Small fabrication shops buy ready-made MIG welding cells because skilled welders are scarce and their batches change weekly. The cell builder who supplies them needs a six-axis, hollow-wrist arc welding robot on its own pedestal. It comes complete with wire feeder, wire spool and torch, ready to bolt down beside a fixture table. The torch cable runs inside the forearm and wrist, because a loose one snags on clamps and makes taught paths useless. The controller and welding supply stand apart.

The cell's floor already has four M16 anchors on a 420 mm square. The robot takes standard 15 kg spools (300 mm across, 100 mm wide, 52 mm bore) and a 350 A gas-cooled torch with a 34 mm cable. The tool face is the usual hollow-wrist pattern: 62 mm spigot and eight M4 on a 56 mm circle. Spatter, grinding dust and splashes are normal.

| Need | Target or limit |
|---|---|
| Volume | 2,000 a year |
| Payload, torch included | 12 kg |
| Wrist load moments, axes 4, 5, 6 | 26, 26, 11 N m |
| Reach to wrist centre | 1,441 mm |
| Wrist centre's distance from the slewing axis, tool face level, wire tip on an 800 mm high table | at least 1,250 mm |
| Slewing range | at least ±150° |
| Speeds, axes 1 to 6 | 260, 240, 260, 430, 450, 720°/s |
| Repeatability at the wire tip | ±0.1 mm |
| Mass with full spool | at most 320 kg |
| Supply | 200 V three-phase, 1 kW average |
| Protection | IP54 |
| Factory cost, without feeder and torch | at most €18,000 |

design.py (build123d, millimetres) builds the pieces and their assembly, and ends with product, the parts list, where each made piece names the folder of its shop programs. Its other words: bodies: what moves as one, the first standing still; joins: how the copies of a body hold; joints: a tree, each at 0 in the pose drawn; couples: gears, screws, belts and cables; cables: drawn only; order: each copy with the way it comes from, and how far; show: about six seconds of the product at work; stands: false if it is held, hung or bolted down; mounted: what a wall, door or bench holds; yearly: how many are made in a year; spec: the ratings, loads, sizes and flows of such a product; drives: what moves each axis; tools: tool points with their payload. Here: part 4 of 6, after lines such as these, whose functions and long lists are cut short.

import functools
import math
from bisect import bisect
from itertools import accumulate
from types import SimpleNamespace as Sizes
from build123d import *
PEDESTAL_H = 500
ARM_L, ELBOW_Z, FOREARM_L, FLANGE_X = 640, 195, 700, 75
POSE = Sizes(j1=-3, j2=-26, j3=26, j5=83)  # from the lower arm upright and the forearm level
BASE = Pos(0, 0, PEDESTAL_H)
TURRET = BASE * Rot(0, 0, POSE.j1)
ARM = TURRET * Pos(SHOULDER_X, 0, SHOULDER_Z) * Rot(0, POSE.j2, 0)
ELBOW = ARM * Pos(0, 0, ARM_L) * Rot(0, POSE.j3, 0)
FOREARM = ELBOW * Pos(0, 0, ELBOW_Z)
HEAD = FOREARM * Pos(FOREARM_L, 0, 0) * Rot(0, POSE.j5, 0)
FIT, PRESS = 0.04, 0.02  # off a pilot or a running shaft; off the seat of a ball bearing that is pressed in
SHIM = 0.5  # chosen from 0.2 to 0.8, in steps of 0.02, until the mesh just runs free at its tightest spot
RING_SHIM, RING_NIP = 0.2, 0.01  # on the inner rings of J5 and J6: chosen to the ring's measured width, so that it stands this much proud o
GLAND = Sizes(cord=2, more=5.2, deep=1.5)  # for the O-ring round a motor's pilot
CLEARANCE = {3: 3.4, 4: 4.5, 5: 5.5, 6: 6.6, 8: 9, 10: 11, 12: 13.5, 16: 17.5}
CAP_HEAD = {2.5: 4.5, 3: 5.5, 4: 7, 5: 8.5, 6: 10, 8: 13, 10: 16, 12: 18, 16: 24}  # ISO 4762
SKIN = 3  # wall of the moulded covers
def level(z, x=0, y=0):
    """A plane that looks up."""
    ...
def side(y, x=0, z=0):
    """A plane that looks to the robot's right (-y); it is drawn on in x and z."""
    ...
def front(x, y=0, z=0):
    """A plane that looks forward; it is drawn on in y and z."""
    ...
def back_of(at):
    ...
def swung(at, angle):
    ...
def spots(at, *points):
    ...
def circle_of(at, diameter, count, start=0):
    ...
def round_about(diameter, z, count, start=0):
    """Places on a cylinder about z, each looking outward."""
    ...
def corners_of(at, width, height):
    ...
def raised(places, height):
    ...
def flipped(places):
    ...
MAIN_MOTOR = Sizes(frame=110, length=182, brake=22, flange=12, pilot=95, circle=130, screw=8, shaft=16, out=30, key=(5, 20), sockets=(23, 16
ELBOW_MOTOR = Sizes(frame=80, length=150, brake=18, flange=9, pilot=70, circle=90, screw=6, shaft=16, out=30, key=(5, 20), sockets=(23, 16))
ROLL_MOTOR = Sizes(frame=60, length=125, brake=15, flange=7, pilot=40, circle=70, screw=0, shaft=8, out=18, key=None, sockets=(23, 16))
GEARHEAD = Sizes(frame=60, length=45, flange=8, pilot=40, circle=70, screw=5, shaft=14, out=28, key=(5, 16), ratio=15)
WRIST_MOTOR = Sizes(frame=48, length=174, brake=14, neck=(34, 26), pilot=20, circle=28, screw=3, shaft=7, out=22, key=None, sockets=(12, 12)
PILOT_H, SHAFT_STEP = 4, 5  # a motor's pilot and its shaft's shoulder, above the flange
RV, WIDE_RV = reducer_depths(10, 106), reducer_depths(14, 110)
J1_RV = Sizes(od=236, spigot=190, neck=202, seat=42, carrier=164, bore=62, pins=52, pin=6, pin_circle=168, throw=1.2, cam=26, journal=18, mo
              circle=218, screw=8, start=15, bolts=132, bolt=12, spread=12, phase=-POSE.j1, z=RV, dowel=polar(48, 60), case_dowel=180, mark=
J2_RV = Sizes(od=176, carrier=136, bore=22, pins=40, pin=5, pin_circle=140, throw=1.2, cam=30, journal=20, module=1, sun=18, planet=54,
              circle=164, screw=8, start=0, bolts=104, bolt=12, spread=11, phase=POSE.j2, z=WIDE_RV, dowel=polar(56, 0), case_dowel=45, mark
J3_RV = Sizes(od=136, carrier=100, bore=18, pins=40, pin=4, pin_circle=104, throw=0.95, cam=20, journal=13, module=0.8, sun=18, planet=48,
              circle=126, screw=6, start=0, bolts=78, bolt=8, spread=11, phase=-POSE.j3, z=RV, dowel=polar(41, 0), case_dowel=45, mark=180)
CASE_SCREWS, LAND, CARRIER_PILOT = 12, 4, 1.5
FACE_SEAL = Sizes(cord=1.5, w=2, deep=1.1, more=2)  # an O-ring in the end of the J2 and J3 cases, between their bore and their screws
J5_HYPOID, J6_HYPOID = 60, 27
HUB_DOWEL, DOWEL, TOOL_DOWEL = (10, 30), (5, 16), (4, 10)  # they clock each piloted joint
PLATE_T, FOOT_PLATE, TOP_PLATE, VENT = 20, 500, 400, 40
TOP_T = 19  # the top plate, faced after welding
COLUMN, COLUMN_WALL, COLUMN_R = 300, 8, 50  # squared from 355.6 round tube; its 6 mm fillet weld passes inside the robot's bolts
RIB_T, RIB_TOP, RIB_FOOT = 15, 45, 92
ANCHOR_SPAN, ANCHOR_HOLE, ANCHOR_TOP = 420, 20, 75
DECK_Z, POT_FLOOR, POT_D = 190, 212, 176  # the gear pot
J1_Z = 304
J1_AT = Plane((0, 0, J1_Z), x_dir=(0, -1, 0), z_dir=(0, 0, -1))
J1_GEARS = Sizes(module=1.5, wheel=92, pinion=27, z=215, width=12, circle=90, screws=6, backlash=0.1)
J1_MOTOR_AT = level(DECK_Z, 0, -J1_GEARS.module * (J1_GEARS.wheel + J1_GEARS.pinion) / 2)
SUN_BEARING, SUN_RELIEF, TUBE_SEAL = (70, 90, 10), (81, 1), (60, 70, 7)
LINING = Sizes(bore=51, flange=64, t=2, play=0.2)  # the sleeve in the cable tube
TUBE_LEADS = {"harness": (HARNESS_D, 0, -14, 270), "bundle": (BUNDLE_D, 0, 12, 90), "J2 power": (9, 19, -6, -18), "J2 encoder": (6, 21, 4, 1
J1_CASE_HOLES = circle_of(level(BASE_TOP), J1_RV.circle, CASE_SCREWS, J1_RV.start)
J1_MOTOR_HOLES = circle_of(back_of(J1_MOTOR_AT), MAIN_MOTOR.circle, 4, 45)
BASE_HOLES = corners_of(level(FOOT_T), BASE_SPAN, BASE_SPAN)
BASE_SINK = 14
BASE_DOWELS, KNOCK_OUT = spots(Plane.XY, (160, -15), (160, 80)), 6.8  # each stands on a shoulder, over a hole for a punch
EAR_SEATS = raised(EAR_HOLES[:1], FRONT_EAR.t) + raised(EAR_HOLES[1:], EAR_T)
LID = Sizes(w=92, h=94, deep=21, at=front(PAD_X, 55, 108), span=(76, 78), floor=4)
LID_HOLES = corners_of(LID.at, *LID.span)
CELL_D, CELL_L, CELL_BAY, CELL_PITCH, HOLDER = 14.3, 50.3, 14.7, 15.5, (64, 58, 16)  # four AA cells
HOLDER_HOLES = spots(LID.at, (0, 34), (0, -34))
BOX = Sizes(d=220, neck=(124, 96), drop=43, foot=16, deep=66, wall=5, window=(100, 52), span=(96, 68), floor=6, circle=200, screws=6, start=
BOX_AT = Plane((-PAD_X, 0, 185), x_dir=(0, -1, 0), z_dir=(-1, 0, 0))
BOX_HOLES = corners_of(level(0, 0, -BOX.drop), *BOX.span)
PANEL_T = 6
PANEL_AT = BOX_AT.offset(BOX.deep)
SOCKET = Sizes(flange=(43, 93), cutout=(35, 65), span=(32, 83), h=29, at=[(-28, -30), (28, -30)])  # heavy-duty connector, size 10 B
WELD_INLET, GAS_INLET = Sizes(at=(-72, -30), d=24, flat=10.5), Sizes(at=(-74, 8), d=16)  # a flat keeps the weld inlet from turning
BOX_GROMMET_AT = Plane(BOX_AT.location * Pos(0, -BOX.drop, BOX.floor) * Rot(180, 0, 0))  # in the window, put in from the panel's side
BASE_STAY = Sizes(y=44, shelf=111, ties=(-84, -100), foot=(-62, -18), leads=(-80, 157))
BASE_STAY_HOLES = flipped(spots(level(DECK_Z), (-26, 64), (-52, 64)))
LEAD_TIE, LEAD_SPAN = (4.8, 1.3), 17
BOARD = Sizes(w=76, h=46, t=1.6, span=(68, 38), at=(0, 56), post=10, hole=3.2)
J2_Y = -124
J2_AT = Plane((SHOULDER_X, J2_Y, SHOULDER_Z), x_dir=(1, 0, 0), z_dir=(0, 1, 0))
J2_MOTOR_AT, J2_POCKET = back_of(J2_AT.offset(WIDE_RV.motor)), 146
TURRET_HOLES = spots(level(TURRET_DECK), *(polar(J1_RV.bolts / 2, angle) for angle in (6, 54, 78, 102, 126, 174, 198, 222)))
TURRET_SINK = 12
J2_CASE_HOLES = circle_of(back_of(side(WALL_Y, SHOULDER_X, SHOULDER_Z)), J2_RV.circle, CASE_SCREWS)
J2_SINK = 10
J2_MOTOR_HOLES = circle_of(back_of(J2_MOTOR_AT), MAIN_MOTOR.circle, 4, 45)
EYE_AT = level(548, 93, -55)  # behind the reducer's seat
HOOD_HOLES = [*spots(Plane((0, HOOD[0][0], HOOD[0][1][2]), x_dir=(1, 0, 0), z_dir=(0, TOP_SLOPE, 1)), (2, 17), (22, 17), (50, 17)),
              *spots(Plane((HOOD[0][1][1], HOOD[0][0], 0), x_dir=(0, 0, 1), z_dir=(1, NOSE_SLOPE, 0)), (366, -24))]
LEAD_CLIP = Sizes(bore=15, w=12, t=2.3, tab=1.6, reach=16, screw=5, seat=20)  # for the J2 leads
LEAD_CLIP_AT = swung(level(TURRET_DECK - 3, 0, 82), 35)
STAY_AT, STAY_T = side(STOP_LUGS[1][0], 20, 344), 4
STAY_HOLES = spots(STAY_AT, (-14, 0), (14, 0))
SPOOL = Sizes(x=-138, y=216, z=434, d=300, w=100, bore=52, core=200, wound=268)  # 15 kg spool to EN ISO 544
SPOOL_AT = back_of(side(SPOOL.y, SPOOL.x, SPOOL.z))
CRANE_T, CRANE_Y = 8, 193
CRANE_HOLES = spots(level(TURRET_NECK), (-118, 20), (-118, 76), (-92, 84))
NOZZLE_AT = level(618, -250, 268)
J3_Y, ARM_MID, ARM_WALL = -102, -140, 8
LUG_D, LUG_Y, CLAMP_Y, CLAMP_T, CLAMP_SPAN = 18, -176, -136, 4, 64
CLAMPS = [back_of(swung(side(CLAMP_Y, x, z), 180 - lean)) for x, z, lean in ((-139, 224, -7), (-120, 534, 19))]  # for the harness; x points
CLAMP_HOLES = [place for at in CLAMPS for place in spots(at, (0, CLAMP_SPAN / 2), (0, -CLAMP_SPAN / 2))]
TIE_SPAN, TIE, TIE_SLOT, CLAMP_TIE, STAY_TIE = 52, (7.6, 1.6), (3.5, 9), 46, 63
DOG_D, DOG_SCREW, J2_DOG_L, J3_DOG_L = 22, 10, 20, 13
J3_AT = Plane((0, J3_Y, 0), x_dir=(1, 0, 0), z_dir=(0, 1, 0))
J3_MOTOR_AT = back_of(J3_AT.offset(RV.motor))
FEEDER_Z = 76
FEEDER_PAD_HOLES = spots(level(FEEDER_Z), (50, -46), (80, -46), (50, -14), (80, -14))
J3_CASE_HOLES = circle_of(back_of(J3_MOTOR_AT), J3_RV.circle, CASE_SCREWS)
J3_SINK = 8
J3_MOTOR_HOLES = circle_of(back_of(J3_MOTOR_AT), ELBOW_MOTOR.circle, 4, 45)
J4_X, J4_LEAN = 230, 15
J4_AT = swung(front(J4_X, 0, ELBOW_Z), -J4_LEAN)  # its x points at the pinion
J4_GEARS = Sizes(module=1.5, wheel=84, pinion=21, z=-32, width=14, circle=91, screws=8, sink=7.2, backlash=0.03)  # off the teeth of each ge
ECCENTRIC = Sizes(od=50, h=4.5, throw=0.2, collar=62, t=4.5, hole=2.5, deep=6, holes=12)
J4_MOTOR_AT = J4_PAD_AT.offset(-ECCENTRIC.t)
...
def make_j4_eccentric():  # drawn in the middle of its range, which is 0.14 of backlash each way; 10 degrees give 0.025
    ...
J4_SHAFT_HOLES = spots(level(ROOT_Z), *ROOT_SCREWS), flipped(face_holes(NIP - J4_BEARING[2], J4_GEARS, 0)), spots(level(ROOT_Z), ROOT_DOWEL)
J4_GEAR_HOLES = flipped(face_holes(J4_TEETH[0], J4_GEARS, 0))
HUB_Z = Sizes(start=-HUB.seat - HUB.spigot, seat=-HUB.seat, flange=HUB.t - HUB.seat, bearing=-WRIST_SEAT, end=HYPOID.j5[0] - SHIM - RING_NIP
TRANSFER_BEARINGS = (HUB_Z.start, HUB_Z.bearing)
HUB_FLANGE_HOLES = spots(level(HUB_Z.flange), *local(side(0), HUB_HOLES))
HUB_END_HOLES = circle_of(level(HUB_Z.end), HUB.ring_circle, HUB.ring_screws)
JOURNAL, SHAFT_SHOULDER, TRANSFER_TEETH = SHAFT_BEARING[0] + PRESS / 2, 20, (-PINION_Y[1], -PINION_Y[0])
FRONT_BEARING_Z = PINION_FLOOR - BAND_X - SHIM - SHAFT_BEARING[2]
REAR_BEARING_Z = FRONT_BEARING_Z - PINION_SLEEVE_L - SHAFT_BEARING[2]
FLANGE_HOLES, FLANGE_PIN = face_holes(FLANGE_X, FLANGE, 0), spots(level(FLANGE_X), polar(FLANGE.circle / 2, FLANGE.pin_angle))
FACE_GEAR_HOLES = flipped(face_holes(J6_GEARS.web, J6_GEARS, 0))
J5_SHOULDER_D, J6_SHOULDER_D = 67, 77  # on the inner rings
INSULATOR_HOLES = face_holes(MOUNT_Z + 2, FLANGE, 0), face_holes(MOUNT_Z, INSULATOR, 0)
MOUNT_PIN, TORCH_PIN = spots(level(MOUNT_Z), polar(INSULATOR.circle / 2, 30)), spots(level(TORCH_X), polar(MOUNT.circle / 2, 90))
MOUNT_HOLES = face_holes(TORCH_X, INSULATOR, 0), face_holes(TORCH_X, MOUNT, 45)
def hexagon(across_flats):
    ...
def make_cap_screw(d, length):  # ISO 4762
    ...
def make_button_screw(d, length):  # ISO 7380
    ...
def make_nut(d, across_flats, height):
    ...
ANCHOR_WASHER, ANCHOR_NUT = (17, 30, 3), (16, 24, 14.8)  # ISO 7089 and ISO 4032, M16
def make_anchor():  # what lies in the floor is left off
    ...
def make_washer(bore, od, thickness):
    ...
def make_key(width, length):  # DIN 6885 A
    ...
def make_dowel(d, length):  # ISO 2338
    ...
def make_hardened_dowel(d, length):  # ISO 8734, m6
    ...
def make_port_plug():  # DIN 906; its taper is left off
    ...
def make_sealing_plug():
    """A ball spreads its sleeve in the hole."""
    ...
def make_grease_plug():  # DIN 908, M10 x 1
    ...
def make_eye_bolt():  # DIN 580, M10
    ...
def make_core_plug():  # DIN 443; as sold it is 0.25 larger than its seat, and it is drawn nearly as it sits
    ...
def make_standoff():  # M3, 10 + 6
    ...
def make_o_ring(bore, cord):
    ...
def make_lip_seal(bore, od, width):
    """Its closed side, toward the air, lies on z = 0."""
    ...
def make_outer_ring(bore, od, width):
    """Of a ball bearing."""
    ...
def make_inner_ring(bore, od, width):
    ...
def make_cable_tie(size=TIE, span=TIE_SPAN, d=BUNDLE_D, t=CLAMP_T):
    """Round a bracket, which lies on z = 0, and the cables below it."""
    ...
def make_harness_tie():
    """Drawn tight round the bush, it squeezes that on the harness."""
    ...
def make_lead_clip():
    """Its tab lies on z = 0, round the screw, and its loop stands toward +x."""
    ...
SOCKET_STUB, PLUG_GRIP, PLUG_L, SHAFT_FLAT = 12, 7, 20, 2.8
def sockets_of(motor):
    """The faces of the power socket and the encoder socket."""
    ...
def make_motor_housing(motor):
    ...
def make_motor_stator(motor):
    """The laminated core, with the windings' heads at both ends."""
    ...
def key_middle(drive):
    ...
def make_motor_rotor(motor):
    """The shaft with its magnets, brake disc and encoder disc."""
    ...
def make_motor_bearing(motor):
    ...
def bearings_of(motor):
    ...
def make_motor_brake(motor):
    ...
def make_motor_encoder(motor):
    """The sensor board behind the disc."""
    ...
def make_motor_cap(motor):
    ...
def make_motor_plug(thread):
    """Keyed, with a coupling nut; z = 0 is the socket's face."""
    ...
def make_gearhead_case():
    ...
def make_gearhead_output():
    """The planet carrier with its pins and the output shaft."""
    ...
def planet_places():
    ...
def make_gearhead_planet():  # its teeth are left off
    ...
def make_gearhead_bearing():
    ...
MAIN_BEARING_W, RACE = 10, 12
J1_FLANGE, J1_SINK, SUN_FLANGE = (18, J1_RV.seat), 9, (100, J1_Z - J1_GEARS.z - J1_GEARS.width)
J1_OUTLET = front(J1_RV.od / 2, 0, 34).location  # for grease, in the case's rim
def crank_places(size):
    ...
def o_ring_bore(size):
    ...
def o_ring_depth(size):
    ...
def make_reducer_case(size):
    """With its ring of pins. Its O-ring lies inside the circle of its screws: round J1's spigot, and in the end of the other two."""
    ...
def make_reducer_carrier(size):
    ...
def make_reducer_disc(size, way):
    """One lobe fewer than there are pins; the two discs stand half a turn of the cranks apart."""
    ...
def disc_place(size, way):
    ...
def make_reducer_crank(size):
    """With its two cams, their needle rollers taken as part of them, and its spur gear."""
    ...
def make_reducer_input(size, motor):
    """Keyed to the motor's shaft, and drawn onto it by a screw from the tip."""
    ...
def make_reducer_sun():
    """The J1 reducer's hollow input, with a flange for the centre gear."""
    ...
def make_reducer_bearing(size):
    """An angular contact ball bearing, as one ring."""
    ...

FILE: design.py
def make_sun_bearing():
    return turned(ring(SUN_BEARING[0] + 0.06, SUN_BEARING[1], 0, SUN_BEARING[2]))


def make_reducer_o_ring(size):
    return make_o_ring(o_ring_bore(size), 2 if size is J1_RV else FACE_SEAL.cord)


def make_reducer_seal(size):
    """Its lip is 1 mm smaller than the land that it presses on."""
    return make_lip_seal(size.carrier + LAND - 1, size.carrier + RACE, 7)


# ---------------------------------------------------------------- Hypoid sets, lapped in pairs
def spiral_teeth(count, face, way):
    with BuildSketch(Plane.XY.offset(face)) as gaps:
        with PolarLocations((HYPOID.od + HYPOID.bore) / 4, count):
            Rectangle(20, 1.3, rotation=35)
    extrude(gaps.sketch, -way * 1.8, mode=Mode.SUBTRACT)


def make_j5_hypoid_ring():
    back, web, face = HYPOID.j5
    spigot = HUB_Z.bearing + SHAFT_BEARING[2] + 0.4
    with BuildPart() as gear:
        turn([(HUB.web, spigot), (SHAFT_SEAT - PRESS, spigot, 0.3), (SHAFT_SEAT - PRESS, back), (HYPOID.od, back), (HYPOID.od, face), (HYPOID.bore, face), (HYPOID.bore, web), (HUB.web, web)])
        drill(raised(HUB_END_HOLES, web - HUB_Z.end), CLEARANCE[4], web - back)
        spiral_teeth(J5_HYPOID, face, 1)
    return gear.part


def make_j6_hypoid_ring():
    back, web, face = HYPOID.j6
    nose, bore = HUB_Z.bearing + SHAFT_BEARING[2] + SHIM, SHAFT_BEARING[0]
    with BuildPart() as gear:
        turn([(bore, nose, 0.3), (25, nose, 2), (25, web), (HYPOID.bore, web), (HYPOID.bore, face), (HYPOID.od, face), (HYPOID.od, back), (bore, back)])
        keyway(Plane.XY, bore, TRANSFER_KEY[0], nose, back)
        spiral_teeth(2 * J6_HYPOID, face, -1)
    return gear.part


def make_hypoid_pinion(starts, ratio):
    """On its shaft, which ends in a stub for the coupling; z = 0 is the motor's flange."""
    tip, heel = (FOREARM_L - BAND_X - reach for reach in HYPOID.reach)
    nut, rear, collar = REAR_BEARING_Z - PINION_NUT[2] - 2, REAR_BEARING_Z + SHAFT_BEARING[2], FRONT_BEARING_Z + SHAFT_BEARING[2]
    crest, depth, lead, stub = HYPOID.pinion / 2, 1.3, 2 * math.pi * HYPOID.offset / ratio, WRIST_MOTOR.out + COUPLING.gap
    with BuildSketch(Plane.XY.offset(heel)) as section:
        with Locations((depth / 2 * (starts == 1), 0)):
            Circle(crest - depth / 2) if starts == 1 else Ellipse(crest, crest - depth)
    half_turn = Solid.extrude_linear_with_rotation(section.sketch.face(), (0, 0, heel), (0, 0, lead / 2), 180)
    with BuildPart() as shaft:
        cone(Plane.XY, (WRIST_MOTOR.shaft, stub, 0.5), (WRIST_MOTOR.shaft, stub + COUPLING.hub), (PINION_SEAL[0], stub + COUPLING.hub, 0.8),
             (PINION_SEAL[0], nut), (PINION_NUT[0], nut, 0.5), (PINION_NUT[0], REAR_BEARING_Z + 1), (JOURNAL, REAR_BEARING_Z + 2), (JOURNAL, rear),
             (JOURNAL - 0.5, rear + 1), (JOURNAL - 0.5, FRONT_BEARING_Z - 1), (JOURNAL, FRONT_BEARING_Z), (JOURNAL, collar), (SHAFT_SHOULDER, collar), (SHAFT_SHOULDER, collar + 4, 0.5),
             (PINION_WAY - 2, collar + 4), (HYPOID.pinion, heel - 5), (HYPOID.pinion - 2 * depth - 0.2, heel))
        add([Pos(0, 0, k * lead / 2) * Rot(0, 0, 180 * k) * half_turn for k in range(int(2 * (tip - heel) / lead))])
        prism(Plane.XY, rectangle(SHAFT_FLAT, 5, -5, 5), stub, stub + COUPLING.hub, mode=Mode.SUBTRACT)
    return shaft.part


COUPLING_SCREW = back_of(side(COUPLING.screw_at[1], COUPLING.screw_at[0], -COUPLING.hub / 2)).location


def jaws(angles, span, root, height, mode=Mode.ADD):
    for angle in angles:
        revolve(Plane(Rot(0, 0, angle - span / 2) * Plane.XZ.location) * outline(rectangle(root / 2, COUPLING.od / 2, 0, height)), Axis.Z, span, mode=mode)


def make_coupling_hub():
    """Its screw draws the slit shut on a shaft with a flat. The jaws stand on z = 0, so that a hub that is turned over about x meshes with it."""
    with BuildPart() as hub:
        cone(Plane.XY, (COUPLING.od, -COUPLING.hub, 0.5), (COUPLING.od, 0))
        jaws((45, 225), COUPLING.angle, COUPLING.root, COUPLING.jaw)
        with BuildSketch() as bore:
            Circle(WRIST_MOTOR.shaft / 2)
            add(outline(rectangle(SHAFT_FLAT, 5, -5, 5)), mode=Mode.SUBTRACT)
            add(outline(rectangle(-COUPLING.od, 0, -COUPLING.slit / 2, COUPLING.slit / 2)))
        extrude(bore.sketch, -COUPLING.hub, mode=Mode.SUBTRACT)
        head, free = CAP_HEAD[COUPLING.screw] + 0.3, COUPLING.screw + 0.4
        pierce([COUPLING_SCREW], (head, -10), (head, 0), (free, 0), (free, COUPLING.screw_at[1]), (COUPLING.screw, COUPLING.screw_at[1]), (COUPLING.screw, 12))
    return hub.part


def make_coupling_spider():
    """Its four legs are a little wider than the gaps between the jaws."""
    with BuildPart() as spider:
        rod(Plane.XY, COUPLING.root - 0.4, 0, COUPLING.gap)
        jaws(range(0, 360, 90), 90 - COUPLING.angle + 1.5, COUPLING.root - 2, COUPLING.gap)
    return spider.part


# ---------------------------------------------------------------- Connectors and battery
SOCKET_FLANGE_T, HOLDER_EAR_T, CELL_Z = 4, 2, 8.8


def make_panel_socket(columns, rows, pitch, pin):
    (w, h), (a, b) = SOCKET.flange, SOCKET.cutout
    with BuildPart() as socket:
        prism(Plane.XY, rectangle(-w / 2, w / 2, -h / 2, h / 2), 0, SOCKET_FLANGE_T, 4)
        prism(Plane.XY, rectangle(-w / 2, w / 2, -b / 2 - 4, b / 2 + 4), SOCKET_FLANGE_T, SOCKET.h, 4)
        prism(Plane.XY, rectangle(1 - a / 2, a / 2 - 1, 1 - b / 2, b / 2 - 1), -16, 0, 2)
        prism(Plane.XY, rectangle(-a / 2, a / 2, -b / 2, b / 2), SOCKET.h - 14, SOCKET.h, 2, Mode.SUBTRACT)
        with BuildSketch(Plane.XY.offset(SOCKET.h - 14)):
            with GridLocations(*pitch, columns, rows):
                Circle(pin / 2)
        extrude(amount=11)
        drill(corners_of(level(SOCKET_FLANGE_T), *SOCKET.span), CLEARANCE[4], SOCKET_FLANGE_T)
    return socket.part


def make_inlet(thread, passage, flat=None):
    """A bulkhead coupling: its collar lies on z = 0, its thread points to -z."""
    with BuildPart() as inlet:
        turn([(passage, -22), (thread - 6, -22), (thread - 6, -13), (thread, -13, 0.5), (thread, 0), (thread + 6, 0), (thread + 6, 4, 0.5), (thread, 4), (thread, 20, 1), (passage, 20)])
        if flat:
            prism(Plane.XY, rectangle(flat, thread, -thread, thread), -13, 0, mode=Mode.SUBTRACT)
    return inlet.part


def make_user_socket():
    """With its dust cap."""
    return turned([(0, -10), (20, -10, 0.5), (20, 0), (26, 0), (26, 3), (21, 3), (21, 6), (25, 6, 0.5), (25, 19, 2), (0, 19)])


CELLS = [Location(Plane((CELL_PITCH * (k - 1.5), way * -CELL_L / 2, CELL_Z), x_dir=(1, 0, 0), z_dir=(0, way, 0))) for k, way in enumerate((1, -1, 1, -1))]


def make_battery_holder():
    (w, h, deep), lift = HOLDER, (CELL_BAY - CELL_D) / 2
    with BuildPart() as holder:
        prism(Plane.XY, rectangle(-w / 2, w / 2, -h / 2, h / 2), 0, deep, 1)
        prism(Plane.XY, rectangle(-5, 5, -h / 2 - 10, h / 2 + 10), 0, HOLDER_EAR_T, 4)
        for cell in CELLS:
            rod(Plane(Pos(0, 0, lift) * cell), CELL_BAY, 0, CELL_L, Mode.SUBTRACT)
            prism(level(CELL_Z + lift, cell.position.X), rectangle(-CELL_BAY / 2, CELL_BAY / 2, -CELL_L / 2, CELL_L / 2), 0, deep, mode=Mode.SUBTRACT)
        drill(spots(level(HOLDER_EAR_T), *local(LID.at, HOLDER_HOLES)), CLEARANCE[4], HOLDER_EAR_T)
    return holder.part


def make_cell():
    return turned([(0, 0), (CELL_D, 0, 0.4), (CELL_D, CELL_L - 1.2, 0.4), (5, CELL_L - 1.2), (5, CELL_L), (0, CELL_L)])


# ---------------------------------------------------------------- Spool and wire feeder
SPINDLE, SLEEVE_D, SLEEVE_THREAD = Sizes(foot=CRANE_Y + CRANE_T - SPOOL.y, flange=58, d=24), SPOOL.bore - 0.4, 48
SPINDLE_HOLES = flipped(spots(level(SPINDLE.foot), *local(SPOOL_AT, HUB_SCREWS)))


def make_spool_spindle():
    with BuildPart() as spindle:
        cone(Plane.XY, (SPINDLE.flange, SPINDLE.foot), (SPINDLE.flange, -6), (SPINDLE.d, -6), (SPINDLE.d, SPOOL.w - 4), (38, SPOOL.w - 4), (38, SPOOL.w + 4))
        drill(SPINDLE_HOLES, 6, 9)
    return spindle.part


def make_spool_sleeve():
    return turned([(SPINDLE.d + 0.1, -6), (100, -6), (100, 0), (SLEEVE_D, 0), (SLEEVE_D, SPOOL.w - 1), (SLEEVE_THREAD, SPOOL.w - 1), (SLEEVE_THREAD, SPOOL.w + 16, 1), (40, SPOOL.w + 16), (40, SPOOL.w - 4),
                   (SPINDLE.d + 0.1, SPOOL.w - 4)])


def make_spool_nut():
    with BuildPart() as nut:
        turn([(SLEEVE_THREAD, 0), (80, 0), (80, 4), (68, 4), (68, 16, 1), (SLEEVE_THREAD, 16)])
        drill(circle_of(level(16), 72, 8), 10, 12)
    return nut.part


REEL_CHEEK = (3, 6)


def make_reel():
    rib, cheek = REEL_CHEEK
    with BuildPart() as reel:
        near = [(SPOOL.bore, 0), (SPOOL.bore + 8, 0), (SPOOL.bore + 8, SPOOL.w / 2 - 2), (SPOOL.core - 8, SPOOL.w / 2 - 2), (SPOOL.core - 8, rib), (SPOOL.d - 8, rib), (SPOOL.d - 8, 0), (SPOOL.d, 0), (SPOOL.d, cheek), (SPOOL.core, cheek)]
        turn([*near, *((d, SPOOL.w - z) for d, z in near[::-1])])
        with BuildSketch(Plane.XY, Plane.XY.offset(SPOOL.w - rib)):
            with PolarLocations((SPOOL.d + SPOOL.core) / 4 - 2, 30):
                Rectangle((SPOOL.d - SPOOL.core) / 2, 2.5)
        extrude(amount=rib)
    return reel.part


def make_wire_coil():
    return turned(ring(SPOOL.core, SPOOL.wound, REEL_CHEEK[1], SPOOL.w - REEL_CHEEK[1]))


COUPLER_L = 100

def make_conduit_coupler():
    return turned([(3, -16), (12, -16, 1), (12, 0), (19, 0), (19, 14, 1), (15, 14), (15, 26), (20, 26), (20, 38), (16, 38), (16, 50), (21, 52), (21, 72), (15, 74), (15, COUPLER_L, 1), (3, COUPLER_L)])


RAIL = Sizes(x=(-218, -28), y=(-42, 100), feet=[(x, y) for x in (-205, -42) for y in (-22, 86)])
ROLL_X, ROLL_D, KNOB_X, CHEEK_TOP, PLATE_Y = (-208, -136), 36, (-232, -100), 243, 8
WIRE_LINE, INLET_END, OUTLET_END = front(0, 0, ELBOW_Z), -389, 0
FEED_X, GUARD_POSTS = sum(ROLL_X) / 2, (-205, -118)
FEED_STUDS = spots(side(PLATE_Y - 18, FEED_X), (-8, 234), (8, 234), (0, ELBOW_Z), (0, 165))  # the pressure arms' pivots, the middle guide and the driving pinion
TONGUE = [(-33, FEEDER.floor + 4), (33, FEEDER.floor + 4), (30, ELBOW_Z), (-30, ELBOW_Z)]  # y, z: it carries the outlet


def make_feeder_rail():
    foot = FEEDER_Z + SHELF_T
    with BuildPart() as rail:
        prism(Plane.XY, rectangle(*RAIL.x, *RAIL.y), foot, FEEDER.rail, 3)
        prism(Plane.XY, inset(rectangle(*RAIL.x, *RAIL.y), 38), foot, FEEDER.rail, 5, Mode.SUBTRACT)
        for x, y in RAIL.feet:
            rod(level(0, x, y), 22, FEEDER.rail, FEEDER.floor)
        drill(raised(FEEDER_HOLES, -SHELF_T), 6, FEEDER.rail - foot)
    return rail.part


def make_feeder_case():
    with BuildPart() as case:
        prism(Plane.XY, rectangle(FEEDER.rear, FEEDER.front, FEEDER.near, FEEDER.far), FEEDER.floor, FEEDER.top - 2)
        prism(Plane.XY, inset(rectangle(FEEDER.rear, FEEDER.front, FEEDER.near, FEEDER.far), 3), FEEDER.floor + 3, FEEDER.top, mode=Mode.SUBTRACT)
        prism(Plane.XY, rectangle(FEEDER.rear, FEEDER.front, -34, FEEDER.near), FEEDER.floor, FEEDER.floor + 4)
        for x in (FEEDER.rear, FEEDER.front - 6):
            prism(front(x), [(-34, FEEDER.floor), (FEEDER.near, FEEDER.floor), (FEEDER.near, CHEEK_TOP), (FEEDER.cheek, CHEEK_TOP)], 0, 6)
        cone(WIRE_LINE, (62, FEEDER.front), (58, FEEDER.front + 16), (44, FEEDER.front + 16), (44, OUTLET_END, 2))
        prism(front(FEEDER.front), TONGUE, 0, 8)
        prism(swung(front(FEEDER.front, 22, 229), -45), rectangle(-11, 11, -3.5, 3.5), -6, 0, 3.4, Mode.SUBTRACT)
        for x in GUARD_POSTS:
            prism(level(FEEDER.floor, x), hexagon(10), -5, 0)
        cone(front(FEEDER.rear, 62, 165), (34, -10, 2), (34, 0))
    return case.part


def make_feeder_lid():
    with BuildPart() as lid:
        prism(front(FEEDER.rear), [(FEEDER.near - 2, CHEEK_TOP), (FEEDER.near, CHEEK_TOP), (FEEDER.near, FEEDER.top - 2), (FEEDER.far, FEEDER.top - 2), (FEEDER.far, FEEDER.top), (FEEDER.near - 2, FEEDER.top)],
              0, FEEDER.front - FEEDER.rear)
    return lid.part


def make_feeder_motor():
    with BuildPart() as motor:
        prism(side(FEEDER.near + 3), rectangle(-215, -130, 130, 205), -40, 0, 10)
        rod(front(-130, FEEDER.near + 35, 168), 62, 0, 82)
    return motor.part


def make_feeder_plate():
    """With the pressure arms, the wire guides and the posts of the guard."""
    with BuildPart() as plate:
        prism(side(FEEDER.near), [(-228, 122), (-96, 122), (-90, 190), (-90, 238), (-242, 238), (-242, 190)], 0, FEEDER.near - PLATE_Y, 4)
        for x, length in ((KNOB_X[0], 20), (FEED_X, 26), (KNOB_X[1], 20)):
            prism(side(PLATE_Y, x, ELBOW_Z), rectangle(-length / 2, length / 2, -7, 7), 0, 18, 2)
        for arm in ((KNOB_X[0] + 4, FEED_X - 0.5), (FEED_X + 0.5, KNOB_X[1] - 4)):
            prism(side(PLATE_Y), rectangle(*arm, 233, 240), 0, 18, 2)
        cone(side(PLATE_Y, FEED_X, 165), (34, 0), (34, 6), (12, 6), (12, 18))
        for x in GUARD_POSTS:
            rod(side(PLATE_Y, x, 135), 8, 0, PLATE_Y + 27)
    return plate.part


def roll_places():
    return [side(PLATE_Y, x, ELBOW_Z + way * (ROLL_D / 2 + 0.5)).location for x in ROLL_X for way in (1, -1)]


def make_feed_roll():
    return turned([(0, 0), (ROLL_D, 0), (ROLL_D, 7), (ROLL_D - 2, 8), (ROLL_D, 9), (ROLL_D, 15, 1), (28, 15), (28, 13), (18, 13), (18, 26, 2), (0, 26)])


def make_feeder_stud():
    with BuildPart() as stud:
        cone(Plane.XY, (15, 0), (15, 5, 1))
        prism(Plane.XY, rectangle(-0.6, 0.6, -8, 8), 3.5, 5, mode=Mode.SUBTRACT)
    return stud.part


def make_pressure_knob():
    return turned([(0, 0), (7, 0), (7, 42), (15, 42), (15, 56), (21, 58), (23, 82, 2), (0, 82)])


def make_feeder_guard():
    with BuildPart() as guard:
        prism(side(-27), [(-226, 123), (-98, 123), (-98, 168), (-84, 182), (-84, 236), (-240, 236), (-240, 182), (-226, 168)], 0, 3, 3)
        for x in (-232, -92):  # the windows of its two clips
            for z0, z1 in ((204, 216), (224, 237)):
                prism(side(-27, x), rectangle(-3, 3, z0, z1), 0, 3, 1, Mode.SUBTRACT)
    return guard.part


def make_feeder_inlet():
    steps = [(15, INLET_END, 1), (15, -362), (21, -360), (21, -338), (16, -336), (16, -324), (20, -324), (20, -296), (14, -294), (14, FEEDER.rear)]
    return turned([(3, INLET_END), *steps, (3, FEEDER.rear)])


def make_feeder_outlet():
    return turned([(3, KNOB_X[1] + 10), (9, KNOB_X[1] + 10), (9, -76), (18, -74), (18, FEEDER.front - 6), (3, FEEDER.front - 6)])


# ---------------------------------------------------------------- Torch: z runs along the tool from the wrist's centre, and the neck bends toward -y
SENSOR_END, TORCH_FLANGE_T, TORCH_CABLE_D, TORCH_SOCKET = 201, 7, 34, 14
SENSOR_FLUTES = Sizes(d=6, circle=70, count=20, long=20)
TORCH_HOLES = raised(MOUNT_HOLES[1], TORCH_FLANGE_T)
BEND_Z = NECK.start + NECK.straight
NOZZLE_LINE = Pos(0, -NECK.radius, BEND_Z) * Rot(NECK.angle, 0, 0) * Pos(0, NECK.radius, 0)
SLEEVE_Z, HOLDER_Z, NOZZLE_Z, TIP_Z = 28, 60, 78, 156


def make_torch_sensor():
    """The breakaway mount, with the socket for the torch cable."""
    with BuildPart() as sensor:
        cone(Plane.XY, (MOUNT.bore - FIT, TORCH_X - 5, 0.5), (MOUNT.bore - FIT, TORCH_X), (MOUNT.nose, TORCH_X), (MOUNT.nose, TORCH_X + 14), (68, TORCH_X + 32), (66, SENSOR_END, 3))
        cone(Plane.XY, (TORCH_CABLE_D + 1, TORCH_X - 5), (TORCH_CABLE_D + 1, TORCH_X + TORCH_SOCKET), (8, TORCH_X + TORCH_SOCKET), (8, SENSOR_END), mode=Mode.SUBTRACT)
        counterbore(TORCH_HOLES, 5, 0, TORCH_FLANGE_T, above=30)
        drill(circle_of(level(SENSOR_END), SENSOR_FLUTES.circle, SENSOR_FLUTES.count), SENSOR_FLUTES.d, SENSOR_FLUTES.long)
        dowel_holes(flipped(TORCH_PIN), TOOL_DOWEL)
    return sensor.part


def make_torch_body():
    with BuildPart() as torch:
        turn([(8, SENSOR_END), (50, SENSOR_END, 1), (48, SENSOR_END + 24), (36, NECK.start - 6), (33, NECK.start - 6), (33, NECK.start - 4.5), (36, NECK.start - 4.5), (36, NECK.start, 1), (8, NECK.start)])
        drill(round_about(50, SENSOR_END + 8, 3, 110), 4, 3)  # over its set screws
    return torch.part


def make_torch_neck():
    with BuildPart() as neck:
        turn([(8, NECK.start), (NECK.d, NECK.start), (NECK.d, BEND_Z), (8, BEND_Z)])
        revolve(neck.faces().sort_by(Axis.Z)[-1], Axis((0, -NECK.radius, BEND_Z), (1, 0, 0)), NECK.angle)
        turn([(8, 0), (NECK.d, 0), (NECK.d, SLEEVE_Z), (8, SLEEVE_Z)], Plane(NOZZLE_LINE))
    return neck.part


def make_torch_sleeve():
    return turned(ring(8, 21, SLEEVE_Z, HOLDER_Z))


def make_tip_holder():
    """The gas diffuser, with the contact tip."""
    with BuildPart() as holder:
        turn([(8, HOLDER_Z), (18, HOLDER_Z), (18, NOZZLE_Z), (15, NOZZLE_Z), (15, NOZZLE_Z + 20), (10, NOZZLE_Z + 24), (10, TIP_Z - 30), (7, TIP_Z - 30), (5, TIP_Z - 2), (1.4, TIP_Z - 2),
              (1.4, NOZZLE_Z), (8, NOZZLE_Z - 4)])
        drill(round_about(18, HOLDER_Z + 9, 1, 160), 6, 2.5)  # over its set screw
    return holder.part


def make_gas_nozzle():
    return turned([(15, NOZZLE_Z), (20, NOZZLE_Z, 0.5), (20, TIP_Z - 26), (16, TIP_Z), (13, TIP_Z), (17, TIP_Z - 26), (17, NOZZLE_Z + 20), (15, NOZZLE_Z + 20)])


# ---------------------------------------------------------------- Where things stand
def on(frame, at):
    return frame * (at.location if isinstance(at, Plane) else at)


def all_on(frame, places, height=0):
    return [on(frame, place) * Pos(0, 0, height) for place in places]


def up(place, height):
    return place * Pos(0, 0, height)


def over(place, height=0):
    """Upside down, at that height."""
    return place * Pos(0, 0, height) * Rot(180, 0, 0)


def turned_by(place, angle):
    return place * Rot(0, 0, angle)


J1_CASE, J1_CARRIER = on(BASE, J1_AT), on(TURRET, J1_AT)
J2_CASE, J2_CARRIER = on(TURRET, J2_AT), on(ARM, hub_plane(0, J2_Y))
J3_CASE, J3_CARRIER = on(ELBOW, J3_AT), on(ARM, hub_plane(ARM_L, J3_Y))
J4_FACE, J4_SHAFT_AT, GEARHEAD_AT = on(ELBOW, J4_AT), on(FOREARM, front(J4_X)), on(ELBOW, J4_MOTOR_AT)
WRIST_AT, HUB_AT, TOOL_AT = on(FOREARM, J5_AT), on(HEAD, side(0)), on(HEAD, front(0))
PANEL, LID_AT, REEL_AT, NOZZLE = on(BASE, PANEL_AT), on(BASE, LID.at), on(TURRET, SPOOL_AT), on(TURRET, NOZZLE_AT)
CHIN_PLACE, GUIDE_PLACE = on(ELBOW, CHIN_AT), on(ELBOW, GUIDE_AT)

# Each motor's housing is turned so that its sockets can be reached, and each rotor so that its gear is in mesh.
MAIN_MOTORS = [turned_by(on(BASE, J1_MOTOR_AT), 180), turned_by(on(TURRET, J2_MOTOR_AT), 180)]
MAIN_ROTORS = [turned_by(on(BASE, J1_MOTOR_AT), -90 - POSE.j1 * J1_GEARS.wheel / J1_GEARS.pinion), over(J2_CARRIER, WIDE_RV.motor)]
ELBOW_MOTOR_AT, ELBOW_ROTOR_AT = on(ELBOW, J3_MOTOR_AT), over(J3_CARRIER, RV.motor)
ROLL_MOTOR_AT, J4_PINION_AT = turned_by(up(GEARHEAD_AT, -GEARHEAD.length), -90), turned_by(GEARHEAD_AT, 180)
WRIST_MOTORS = all_on(FOREARM, [J5_SHAFT_AT, J6_SHAFT_AT])
MOTORS = [*((MAIN_MOTOR, place) for place in MAIN_MOTORS), (ELBOW_MOTOR, ELBOW_MOTOR_AT), (ROLL_MOTOR, ROLL_MOTOR_AT), *((WRIST_MOTOR, place) for place in WRIST_MOTORS)]
PLUGS = [all_on(place, sockets_of(motor)) for motor, place in MOTORS]
END_WASHERS = [up(MAIN_ROTORS[0], SHAFT_STEP + J1_PINION.seat), up(J4_PINION_AT, SHAFT_STEP + J4_PINION.seat), up(HUB_AT, HYPOID.j6[0]), on(ELBOW, KEEPER_AT)]
SHAFT_BEARINGS = [*(up(place, z) for place in WRIST_MOTORS for z in (REAR_BEARING_Z, FRONT_BEARING_Z)), *(up(HUB_AT, z) for z in TRANSFER_BEARINGS)]
COUPLING_HUBS = [hub for place in WRIST_MOTORS for hub in (up(place, WRIST_MOTOR.out), over(place, WRIST_MOTOR.out + COUPLING.gap))]
RETAINERS = raised(WRIST_MOTORS, REAR_BEARING_Z - RETAINER.h)
SUN_BEARINGS = [up(BASE, POT_FLOOR - SUN_BEARING[2]), up(J1_CARRIER, RV.hold[1] - SUN_BEARING[2])]
ANCHORS = corners_of(Plane.XY, ANCHOR_SPAN, ANCHOR_SPAN)
STANDOFFS = all_on(PANEL, flipped(corners_of(level(0, *BOARD.at), *BOARD.span)))
BOARD_AT = over(PANEL * Pos(*BOARD.at), -BOARD.post)
WELD_AT, GAS_AT, EARTH_AT = PANEL * Pos(*WELD_INLET.at), PANEL * Pos(*GAS_INLET.at), over(PANEL * PANEL_THREADS[2][1][0], -PANEL_T)
SOCKETS = [PANEL * Pos(x, y, PANEL_T) for x, y in SOCKET.at]
USER_SOCKET = on(CHIN_PLACE, CHIN_SOCKET)
TIES = [on(TURRET, Plane(STAY_AT.from_local_coords((0, STAY_T - STAY_DROP, STAY_TIE)), x_dir=(0, -1, 0), z_dir=(0, 0, -1))) * Rot(0, 0, 180 + STAY_SKEW), *(on(ARM, at) * Pos(CLAMP_TIE, 0, 0) for at in CLAMPS),
        *(on(BASE, swung(back_of(level(BASE_STAY.shelf, x)), 90)) for x in BASE_STAY.ties)]
LEAD_TIE_AT = on(BASE, swung(back_of(side(BASE_STAY.y, *BASE_STAY.leads)), 90))
HARNESS_BUSH_AT = on(GUIDE_PLACE, GUIDE_GLAND)
HARNESS_TIES = [turned_by(up(HARNESS_BUSH_AT, HARNESS_BUSH.body + z), angle) for z, angle in zip(HARNESS_BUSH.ties, (-130, -45))]
LINER_TIES = [on(ELBOW, ROLL_AXIS.offset(x)) for x in (180, 336)]
GREASE_PLUGS, SEALING_PLUGS = all_on(ELBOW, ELBOW_PLUGS), all_on(ELBOW, DATUM_PLUGS)
PORT_PLUGS = [*all_on(BASE, BASE_PORT[0]), J1_CASE * J1_OUTLET, *all_on(TURRET, J2_INLET[0] + J2_OUTLET[0]), *all_on(ELBOW, J3_PORTS[0] + J4_CROSS_PORT[0]),
              *all_on(FOREARM, WRIST_INLET[0] + WRIST_OUTLET[0]), *all_on(HEAD, HEAD_PORTS)]
HUB_DOWELS = [*all_on(BASE, BASE_DOWELS), *(carrier * Pos(*size.dowel) for carrier, size in ((J1_CARRIER, J1_RV), (J2_CARRIER, J2_RV), (J3_CARRIER, J3_RV)))]
CASE_DOWELS = [*(case * case_dowel(size)[0] for case, size in ((J1_CASE, J1_RV), (J2_CASE, J2_RV), (J3_CASE, J3_RV))), *all_on(J4_SHAFT_AT, J4_SHAFT_HOLES[2])]
SHIMS = {"Pinion shim": (25, 35, SHIM), "J6 gear shim": (15, 21, SHIM), "J5 bearing shim": (J5_BEARING[0], J5_SHOULDER_D, RING_SHIM), "J6 bearing shim": (J6_BEARING[0], J6_SHOULDER_D, RING_SHIM)}

CAP, BUTTON = "ISO4762", "ISO7380"
# Cap screws are class 12.9 and button screws 10.9. All but those of the covers are set with thread-locking adhesive, which also seals those that stand in grease.
# The gap under each bearing ring, and the faces of the J4 gear and the J5 hub, are closed with anaerobic flange sealant, which is left off
SCREWS = {  # standard, thread, length, the body that it is in, and the seats of the heads
    "Foot bolt": (CAP, 16, 30, "base", all_on(BASE, BASE_HOLES, -BASE_SINK)),
    "J1 motor screw": (CAP, 8, 25, "base", all_on(BASE, J1_MOTOR_HOLES, MAIN_MOTOR.flange)),
    "J1 case screw": (CAP, 8, 30, "base", all_on(BASE, J1_CASE_HOLES, J1_FLANGE[1] - J1_FLANGE[0] - J1_SINK)),
    "J1 pinion screw": (BUTTON, END_SCREW, 12, "J1 rotor", [up(END_WASHERS[0], WASHER_T)]),
    "Centre gear screw": (CAP, 5, 16, "J1 sun", all_on(up(J1_CARRIER, SUN_FLANGE[1]), CENTRE_GEAR_HOLES, -CENTRE_GEAR_SINK)),
    "Base stay screw": (CAP, 6, 12, "base", all_on(BASE, BASE_STAY_HOLES, STAY_T)),
    "Side cover screw": (BUTTON, 5, 12, "base", all_on(BASE, EAR_SEATS)),
    "Battery lid screw": (CAP, 4, 12, "base", all_on(BASE, LID_HOLES, LID.floor)),
    "Battery holder screw": (BUTTON, 4, 10, "base", all_on(BASE, HOLDER_HOLES, HOLDER_EAR_T)),
    "Connector box screw": (CAP, 6, 16, "base", all_on(on(BASE, BOX_AT), BOX_HOLES, BOX.floor)),
    "Panel screw": (BUTTON, 5, 16, "base", all_on(PANEL, face_holes(PANEL_T, BOX))),
    "Socket screw": (CAP, 4, 10, "base", all_on(PANEL, PANEL_THREADS[0][1], SOCKET_FLANGE_T)),
    "Board screw": (CAP, 3, 6, "base", [up(place, BOARD.post + BOARD.t) for place in STANDOFFS]),
    "Earth screw": (BUTTON, 5, 6, "base", [up(EARTH_AT, 1)]),
    "Turret screw": (CAP, 12, 30, "turret", all_on(TURRET, TURRET_HOLES, -TURRET_SINK)),
    "J2 case screw": (CAP, 8, 30, "turret", all_on(TURRET, J2_CASE_HOLES, -J2_SINK)),
    "J2 motor screw": (CAP, 8, 25, "turret", all_on(TURRET, J2_MOTOR_HOLES, MAIN_MOTOR.flange)),
    "Hood screw": (BUTTON, 5, 12, "turret", all_on(TURRET, HOOD_HOLES)),
    "Stay screw": (CAP, 6, 12, "turret", all_on(TURRET, STAY_HOLES, STAY_T)),
    "Lead clip screw": (CAP, LEAD_CLIP.screw, 10, "turret", all_on(TURRET, [LEAD_CLIP_AT], LEAD_CLIP.tab)),
    "Crane screw": (CAP, 8, 20, "turret", all_on(TURRET, flipped(CRANE_HOLES), CRANE_T)),
    "Spindle screw": (CAP, 6, 16, "turret", all_on(TURRET, HUB_SCREWS)),
    "J2 input screw": (CAP, END_SCREW, 25, "J2 rotor", [over(J2_CARRIER, WIDE_RV.tip)]),
    "J3 input screw": (CAP, END_SCREW, 30, "J3 rotor", [over(J3_CARRIER, RV.tip)]),
    "J2 carrier screw": (CAP, 12, 90, "lower arm", all_on(J2_CARRIER, carrier_bolts(J2_RV), WIDE_RV.hold[1])),  # 45 kN each: they hold 2100 N m
    "J3 carrier screw": (CAP, 8, 80, "lower arm", all_on(J3_CARRIER, carrier_bolts(J3_RV), RV.hold[1])),
    "Clamp screw": (CAP, 6, 16, "lower arm", all_on(ARM, CLAMP_HOLES, CLAMP_T)),
    "J2 stop screw": (CAP, DOG_SCREW, 45, "lower arm", all_on(ARM, STOP_SEATS[:1], J2_STOP_GRIP)),
    "J3 stop screw": (CAP, DOG_SCREW, 35, "lower arm", all_on(ARM, STOP_SEATS[1:], J3_STOP_GRIP)),
    "J3 case screw": (CAP, 6, 60, "elbow", all_on(ELBOW, J3_CASE_HOLES, -J3_SINK)),
    "J3 motor screw": (CAP, 6, 20, "elbow", all_on(ELBOW, J3_MOTOR_HOLES, ELBOW_MOTOR.flange)),
    "J4 ring screw": (CAP, 5, 20, "elbow", all_on(J4_FACE, face_holes(J4_RING.h, J4_RING), -head_sink(5))),
    "J4 motor screw": (CAP, 5, 20, "elbow", all_on(ELBOW, J4_MOTOR_HOLES, ECCENTRIC.t + GEARHEAD.flange)),
    "J4 pinion screw": (BUTTON, END_SCREW, 12, "J4 pinion", [up(END_WASHERS[1], WASHER_T)]),
    "Keeper screw": (BUTTON, END_SCREW, 12, "elbow", [up(END_WASHERS[3], WASHER_T)]),
    "Cowl screw": (CAP, 5, 12, "elbow", all_on(ELBOW, COWL_HOLES, SKIN)),
    "Junction cover screw": (CAP, 4, 12, "elbow", all_on(ELBOW, CHIN_HOLES, SKIN)),
    "Guide screw": (CAP, 4, 12, "elbow", all_on(ELBOW, GUIDE_HOLES, SKIN)),
    "Shelf screw": (CAP, 6, 16, "elbow", all_on(ELBOW, FEEDER_PAD_HOLES, SHELF_T)),
    "Feeder screw": (CAP, 6, 16, "elbow", all_on(ELBOW, FEEDER_HOLES)),
    "J4 gear screw": (CAP, 5, 16, "forearm", all_on(J4_SHAFT_AT, J4_GEAR_HOLES, -J4_GEARS.sink)),
    "Forearm screw": (CAP, 6, 25, "forearm", all_on(FOREARM, ROOT_HOLES)),
    "Wrist motor screw": (CAP, 3, 20, "forearm", all_on(FOREARM, wrist_motor_holes(J5_SHAFT_AT) + wrist_motor_holes(J6_SHAFT_AT), -6)),
    "Wrist screw": (CAP, 6, 30, "forearm", all_on(FOREARM, WRIST_HOLES)),
    "Comb screw": (BUTTON, 4, 12, "forearm", all_on(FOREARM, COMB_HOLES, COMB.t)),
    "Forearm cover screw": (CAP, 4, 40, "forearm", all_on(FOREARM, SHELL_HOLES, SEAM_Y - SHELL_SEAT)),
    "J5 ring screw": (CAP, 3, 12, "forearm", all_on(over(WRIST_AT, -WRIST_SEAT), face_holes(J5_RING.h, J5_RING), -head_sink(3))),
    "Wrist cover screw": (CAP, 4, 10, "forearm", all_on(up(WRIST_AT, -WRIST_LID), face_holes(WRIST_COVER.h, WRIST_COVER), -head_sink(4))),
    "J5 coupling screw": (CAP, COUPLING.screw, 8, "J5 rotor", [hub * COUPLING_SCREW for hub in COUPLING_HUBS[:2]]),
    "J6 coupling screw": (CAP, COUPLING.screw, 8, "J6 rotor", [hub * COUPLING_SCREW for hub in COUPLING_HUBS[2:]]),
    "J5 hub screw": (CAP, 4, 10, "head", all_on(HUB_AT, HUB_FLANGE_HOLES, -head_sink(4))),
    "J5 gear screw": (CAP, 4, 10, "head", all_on(HUB_AT, HUB_END_HOLES, HYPOID.j5[1] - HUB_Z.end)),
    "J6 ring screw": (CAP, 3, 16, "head", all_on(up(TOOL_AT, HEAD_FACE), face_holes(J6_RING.h, J6_RING), -head_sink(3))),
    "J6 gear screw": (BUTTON, END_SCREW, 12, "J6 transfer", [up(END_WASHERS[2], WASHER_T)]),
    "Face gear screw": (CAP, 3, 20, "flange", all_on(TOOL_AT, FACE_GEAR_HOLES)),

    "Insulator screw": (CAP, 4, 16, "flange", all_on(TOOL_AT, INSULATOR_HOLES[0], -INSULATOR.sink - 2)),
    "Mount screw": (CAP, 5, 20, "flange", all_on(TOOL_AT, MOUNT_HOLES[0], MOUNT.grip - MOUNT.h)),
    "Torch screw": (CAP, 5, 16, "flange", all_on(TOOL_AT, TORCH_HOLES)),
}


def screws(name):
    standard, d, length, _, places = SCREWS[name]
    return each(places, (make_cap_screw if standard == CAP else make_button_screw)(d, length))


def each(places, piece):
    return [place * piece for place in places]


if __name__ == "__main__":
    assembly = Compound(children=[
        Pos(0, 0, 0) * make_foot_plate(),  # Foot plate-1
        Pos(0, 0, PLATE_T) * make_column(),  # Column-1
        *each([on(Rot(0, 0, 90 * k), side(RIB_T / 2, COLUMN / 2, PLATE_T)) for k in range(4)], make_rib()),  # Rib
        Pos(0, 0, PEDESTAL_H - TOP_T) * make_top_plate(),  # Top plate-1
        *each(ANCHORS, make_anchor()),  # Anchor
        *each(raised(ANCHORS, PLATE_T), make_washer(*ANCHOR_WASHER)),  # Anchor washer
        *each(raised(ANCHORS, PLATE_T + ANCHOR_WASHER[2]), make_nut(*ANCHOR_NUT)),  # Anchor nut

        BASE * make_base(),  # Base-1
        BASE * make_side_cover(),  # Side cover-1
        LID_AT * make_battery_lid(),  # Battery lid-1
        LID_AT * make_battery_holder(),  # Battery holder-1
        *each(all_on(LID_AT, CELLS), make_cell()),  # Cell
        on(BASE, BOX_AT) * make_connector_box(),  # Connector box-1
        on(BASE, BOX_GROMMET_AT) * make_box_grommet(),  # Box grommet-1
        on(BASE, BASE_STAY_AT) * make_base_stay(),  # Base stay-1
        LEAD_TIE_AT * make_cable_tie(LEAD_TIE, LEAD_SPAN, TUBE_LEADS["J2 power"][0]),  # Lead tie-1
        PANEL * make_connector_panel(),  # Connector panel-1
        SOCKETS[1] * make_panel_socket(3, 7, (9, 8), 3),  # Panel socket-1
        SOCKETS[0] * make_panel_socket(6, 7, (4.5, 7), 1.6),  # Signal socket-1
        up(WELD_AT, PANEL_T) * make_inlet(WELD_INLET.d, 13, WELD_INLET.flat),  # Weld inlet-1
        over(WELD_AT) * make_nut(WELD_INLET.d, 30, 6),  # Weld inlet nut-1
        up(GAS_AT, PANEL_T) * make_inlet(GAS_INLET.d, 6),  # Gas inlet-1
        over(GAS_AT) * make_nut(GAS_INLET.d, 21, 5),  # Gas inlet nut-1
        EARTH_AT * make_washer(5.3, 10, 1),  # Earth washer-1
        *each(STANDOFFS, make_standoff()),  # Standoff
        BOARD_AT * make_battery_board(),  # Battery board-1
        *each(GREASE_PLUGS, make_grease_plug()),  # Grease plug
        *each(PORT_PLUGS, make_port_plug()),  # Port plug
        *each(SEALING_PLUGS, make_sealing_plug()),  # Sealing plug
        *each(raised(HUB_DOWELS, -HUB_DOWEL[1] / 2), make_hardened_dowel(*HUB_DOWEL)),  # Hub dowel
        *each(raised(CASE_DOWELS, -DOWEL[1] / 2), make_dowel(*DOWEL)),  # Case dowel
        *each(all_on(TOOL_AT, FLANGE_PIN + MOUNT_PIN + TORCH_PIN, -TOOL_DOWEL[1] / 2), make_dowel(*TOOL_DOWEL)),  # Tool dowel

        *each(MAIN_MOTORS, make_motor_housing(MAIN_MOTOR)),  # Main motor housing
        *each(MAIN_MOTORS, make_motor_stator(MAIN_MOTOR)),  # Main motor stator
        *each(MAIN_ROTORS, make_motor_rotor(MAIN_MOTOR)),  # Main motor rotor
        *each([place * seat for place in MAIN_MOTORS for seat in bearings_of(MAIN_MOTOR)], make_motor_bearing(MAIN_MOTOR)),  # Main motor bearing
        *each(MAIN_MOTORS, make_motor_brake(MAIN_MOTOR)),  # Main motor brake
        *each(MAIN_MOTORS, make_motor_encoder(MAIN_MOTOR)),  # Main motor encoder
        *each(MAIN_MOTORS, make_motor_cap(MAIN_MOTOR)),  # Main motor cap
        *each([ELBOW_MOTOR_AT], make_motor_housing(ELBOW_MOTOR)),  # Elbow motor housing
        *each([ELBOW_MOTOR_AT], make_motor_stator(ELBOW_MOTOR)),  # Elbow motor stator
        *each([ELBOW_ROTOR_AT], make_motor_rotor(ELBOW_MOTOR)),  # Elbow motor rotor
        *each(all_on(ELBOW_MOTOR_AT, bearings_of(ELBOW_MOTOR)), make_motor_bearing(ELBOW_MOTOR)),  # Elbow motor bearing
        *each([ELBOW_MOTOR_AT], make_motor_brake(ELBOW_MOTOR)),  # Elbow motor brake
        *each([ELBOW_MOTOR_AT], make_motor_encoder(ELBOW_MOTOR)),  # Elbow motor encoder
        *each([ELBOW_MOTOR_AT], make_motor_cap(ELBOW_MOTOR)),  # Elbow motor cap
        *each([ROLL_MOTOR_AT], make_motor_housing(ROLL_MOTOR)),  # Roll motor housing
        *each([ROLL_MOTOR_AT], make_motor_stator(ROLL_MOTOR)),  # Roll motor stator
        *each([ROLL_MOTOR_AT], make_motor_rotor(ROLL_MOTOR)),  # Roll motor rotor
        *each(all_on(ROLL_MOTOR_AT, bearings_of(ROLL_MOTOR)), make_motor_bearing(ROLL_MOTOR)),  # Roll motor bearing
        *each([ROLL_MOTOR_AT], make_motor_brake(ROLL_MOTOR)),  # Roll motor brake
        *each([ROLL_MOTOR_AT], make_motor_encoder(ROLL_MOTOR)),  # Roll motor encoder
        *each([ROLL_MOTOR_AT], make_motor_cap(ROLL_MOTOR)),  # Roll motor cap
        GEARHEAD_AT * make_gearhead_case(),  # Gearhead case-1
        GEARHEAD_AT * make_gearhead_bearing(),  # Gearhead bearing-1
        J4_PINION_AT * make_gearhead_output(),  # Gearhead output-1
        *each(all_on(J4_PINION_AT, planet_places()), make_gearhead_planet()),  # Gearhead planet
        *each(WRIST_MOTORS, make_motor_housing(WRIST_MOTOR)),  # Wrist motor housing
        *each(WRIST_MOTORS, make_motor_stator(WRIST_MOTOR)),  # Wrist motor stator
        *each(WRIST_MOTORS, make_motor_rotor(WRIST_MOTOR)),  # Wrist motor rotor
        *each([place * seat for place in WRIST_MOTORS for seat in bearings_of(WRIST_MOTOR)], make_motor_bearing(WRIST_MOTOR)),  # Wrist motor bearing
        *each(WRIST_MOTORS, make_motor_brake(WRIST_MOTOR)),  # Wrist motor brake
        *each(WRIST_MOTORS, make_motor_encoder(WRIST_MOTOR)),  # Wrist motor encoder
        *each(WRIST_MOTORS, make_motor_cap(WRIST_MOTOR)),  # Wrist motor cap
        *each([power for power, _ in PLUGS[:4]], make_motor_plug(MAIN_MOTOR.sockets[0])),  # Motor plug
        *each([encoder for _, encoder in PLUGS[:4]], make_motor_plug(MAIN_MOTOR.sockets[1])),  # Encoder plug
        *each([power for power, _ in PLUGS[4:]], make_motor_plug(WRIST_MOTOR.sockets[0])),  # Wrist motor plug
        *each([encoder for _, encoder in PLUGS[4:]], make_motor_plug(WRIST_MOTOR.sockets[1])),  # Wrist encoder plug
        *each([on(place, key_plane(MAIN_MOTOR.shaft, MAIN_MOTOR.key[0], key_middle(MAIN_MOTOR))) for place in (*MAIN_ROTORS, ELBOW_ROTOR_AT)], make_key(*MAIN_MOTOR.key)),  # Motor key
        on(J4_PINION_AT, key_plane(GEARHEAD.shaft, GEARHEAD.key[0], key_middle(GEARHEAD))) * make_key(*GEARHEAD.key),  # Gearhead key-1
        *each(END_WASHERS, make_end_washer()),  # End washer
        *each(raised(MAIN_MOTORS, GLAND.deep / 2), make_o_ring(MAIN_MOTOR.pilot, GLAND.cord)),  # Main motor O-ring
        up(ELBOW_MOTOR_AT, GLAND.deep / 2) * make_o_ring(ELBOW_MOTOR.pilot, GLAND.cord),  # Elbow motor O-ring-1
        up(GEARHEAD_AT, GLAND.deep / 2) * make_o_ring(GEARHEAD.pilot, GLAND.cord),  # Gearhead O-ring-1
        up(on(ELBOW, ECCENTRIC_AT), GLAND.deep / 2) * make_o_ring(ECCENTRIC.od, GLAND.cord),  # Eccentric O-ring-1
        on(ELBOW, ECCENTRIC_AT) * make_j4_eccentric(),  # J4 eccentric-1

        up(MAIN_ROTORS[0], SHAFT_STEP) * make_j1_pinion(),  # J1 pinion-1
        up(J1_CARRIER, SUN_FLANGE[1]) * make_centre_gear(),  # Centre gear-1
        SUN_BEARINGS[0] * make_outer_ring(*SUN_BEARING),  # Sun bearing outer ring-1
        SUN_BEARINGS[0] * make_inner_ring(*SUN_BEARING),  # Sun bearing inner ring-1
        up(BASE, DECK_Z) * make_lip_seal(*TUBE_SEAL),  # Tube seal-1
        up(TURRET, J1_Z) * make_cable_tube(),  # Cable tube-1
        up(TURRET, J1_Z) * make_tube_sleeve(),  # Tube sleeve-1
        up(TURRET, J1_Z + TUBE_TOP + LINING.t) * make_tube_grommet(),  # Tube grommet-1
        J1_CASE * make_reducer_case(J1_RV),  # J1 reducer case-1
        J1_CARRIER * make_reducer_carrier(J1_RV),  # J1 reducer carrier-1
        J1_CARRIER * disc_place(J1_RV, 1) * make_reducer_disc(J1_RV, 1),  # J1 reducer front disc-1
        J1_CARRIER * disc_place(J1_RV, -1) * make_reducer_disc(J1_RV, -1),  # J1 reducer rear disc-1
        *each(all_on(J1_CARRIER, crank_places(J1_RV)), make_reducer_crank(J1_RV)),  # J1 reducer crank
        *each([up(J1_CASE, z) for z in RV.bearings], make_reducer_bearing(J1_RV)),  # J1 reducer bearing
        up(J1_CASE, RV.case[0]) * make_reducer_seal(J1_RV),  # J1 reducer seal-1
        up(J1_CASE, o_ring_depth(J1_RV)) * make_reducer_o_ring(J1_RV),  # J1 reducer O-ring-1
        J1_CARRIER * make_reducer_sun(),  # J1 reducer input-1
        SUN_BEARINGS[1] * make_sun_bearing(),  # J1 reducer input bearing-1

        TURRET * make_turret(),  # Turret-1
        TURRET * make_turret_hood(),  # Turret hood-1
        on(TURRET, EYE_AT) * make_eye_bolt(),  # Eye bolt-1
        on(TURRET, STAY_AT) * make_harness_stay(),  # Harness stay-1
        on(TURRET, LEAD_CLIP_AT) * make_lead_clip(),  # Lead clip-1
        J2_CASE * make_reducer_case(J2_RV),  # J2 reducer case-1
        J2_CARRIER * make_reducer_carrier(J2_RV),  # J2 reducer carrier-1
        J2_CARRIER * disc_place(J2_RV, 1) * make_reducer_disc(J2_RV, 1),  # J2 reducer front disc-1
        J2_CARRIER * disc_place(J2_RV, -1) * make_reducer_disc(J2_RV, -1),  # J2 reducer rear disc-1
        *each(all_on(J2_CARRIER, crank_places(J2_RV)), make_reducer_crank(J2_RV)),  # J2 reducer crank
        *each([up(J2_CASE, z) for z in WIDE_RV.bearings], make_reducer_bearing(J2_RV)),  # J2 reducer bearing
        up(J2_CASE, WIDE_RV.case[0]) * make_reducer_seal(J2_RV),  # J2 reducer seal-1
        up(J2_CASE, o_ring_depth(J2_RV)) * make_reducer_o_ring(J2_RV),  # J2 reducer O-ring-1
        J2_CARRIER * make_reducer_input(J2_RV, MAIN_MOTOR),  # J2 reducer input-1

        ARM * make_lower_arm(),  # Lower arm-1
        on(ARM, ARM_PORT.offset(1)) * make_core_plug(),  # Core plug-1
        ARM * STOP_SEATS[0] * make_j2_stop(),  # J2 stop-1
        ARM * STOP_SEATS[1] * make_j3_stop(),  # J3 stop-1
        *each(all_on(ARM, CLAMPS), make_harness_clamp()),  # Harness clamp
        *each(TIES, make_cable_tie()),  # Cable tie
        *each(HARNESS_TIES, make_harness_tie()),  # Harness tie
        J3_CASE * make_reducer_case(J3_RV),  # J3 reducer case-1
        J3_CARRIER * make_reducer_carrier(J3_RV),  # J3 reducer carrier-1
        J3_CARRIER * disc_place(J3_RV, 1) * make_reducer_disc(J3_RV, 1),  # J3 reducer front disc-1
        J3_CARRIER * disc_place(J3_RV, -1) * make_reducer_disc(J3_RV, -1),  # J3 reducer rear disc-1
        *each(all_on(J3_CARRIER, crank_places(J3_RV)), make_reducer_crank(J3_RV)),  # J3 reducer crank
        *each([up(J3_CASE, z) for z in RV.bearings], make_reducer_bearing(J3_RV)),  # J3 reducer bearing
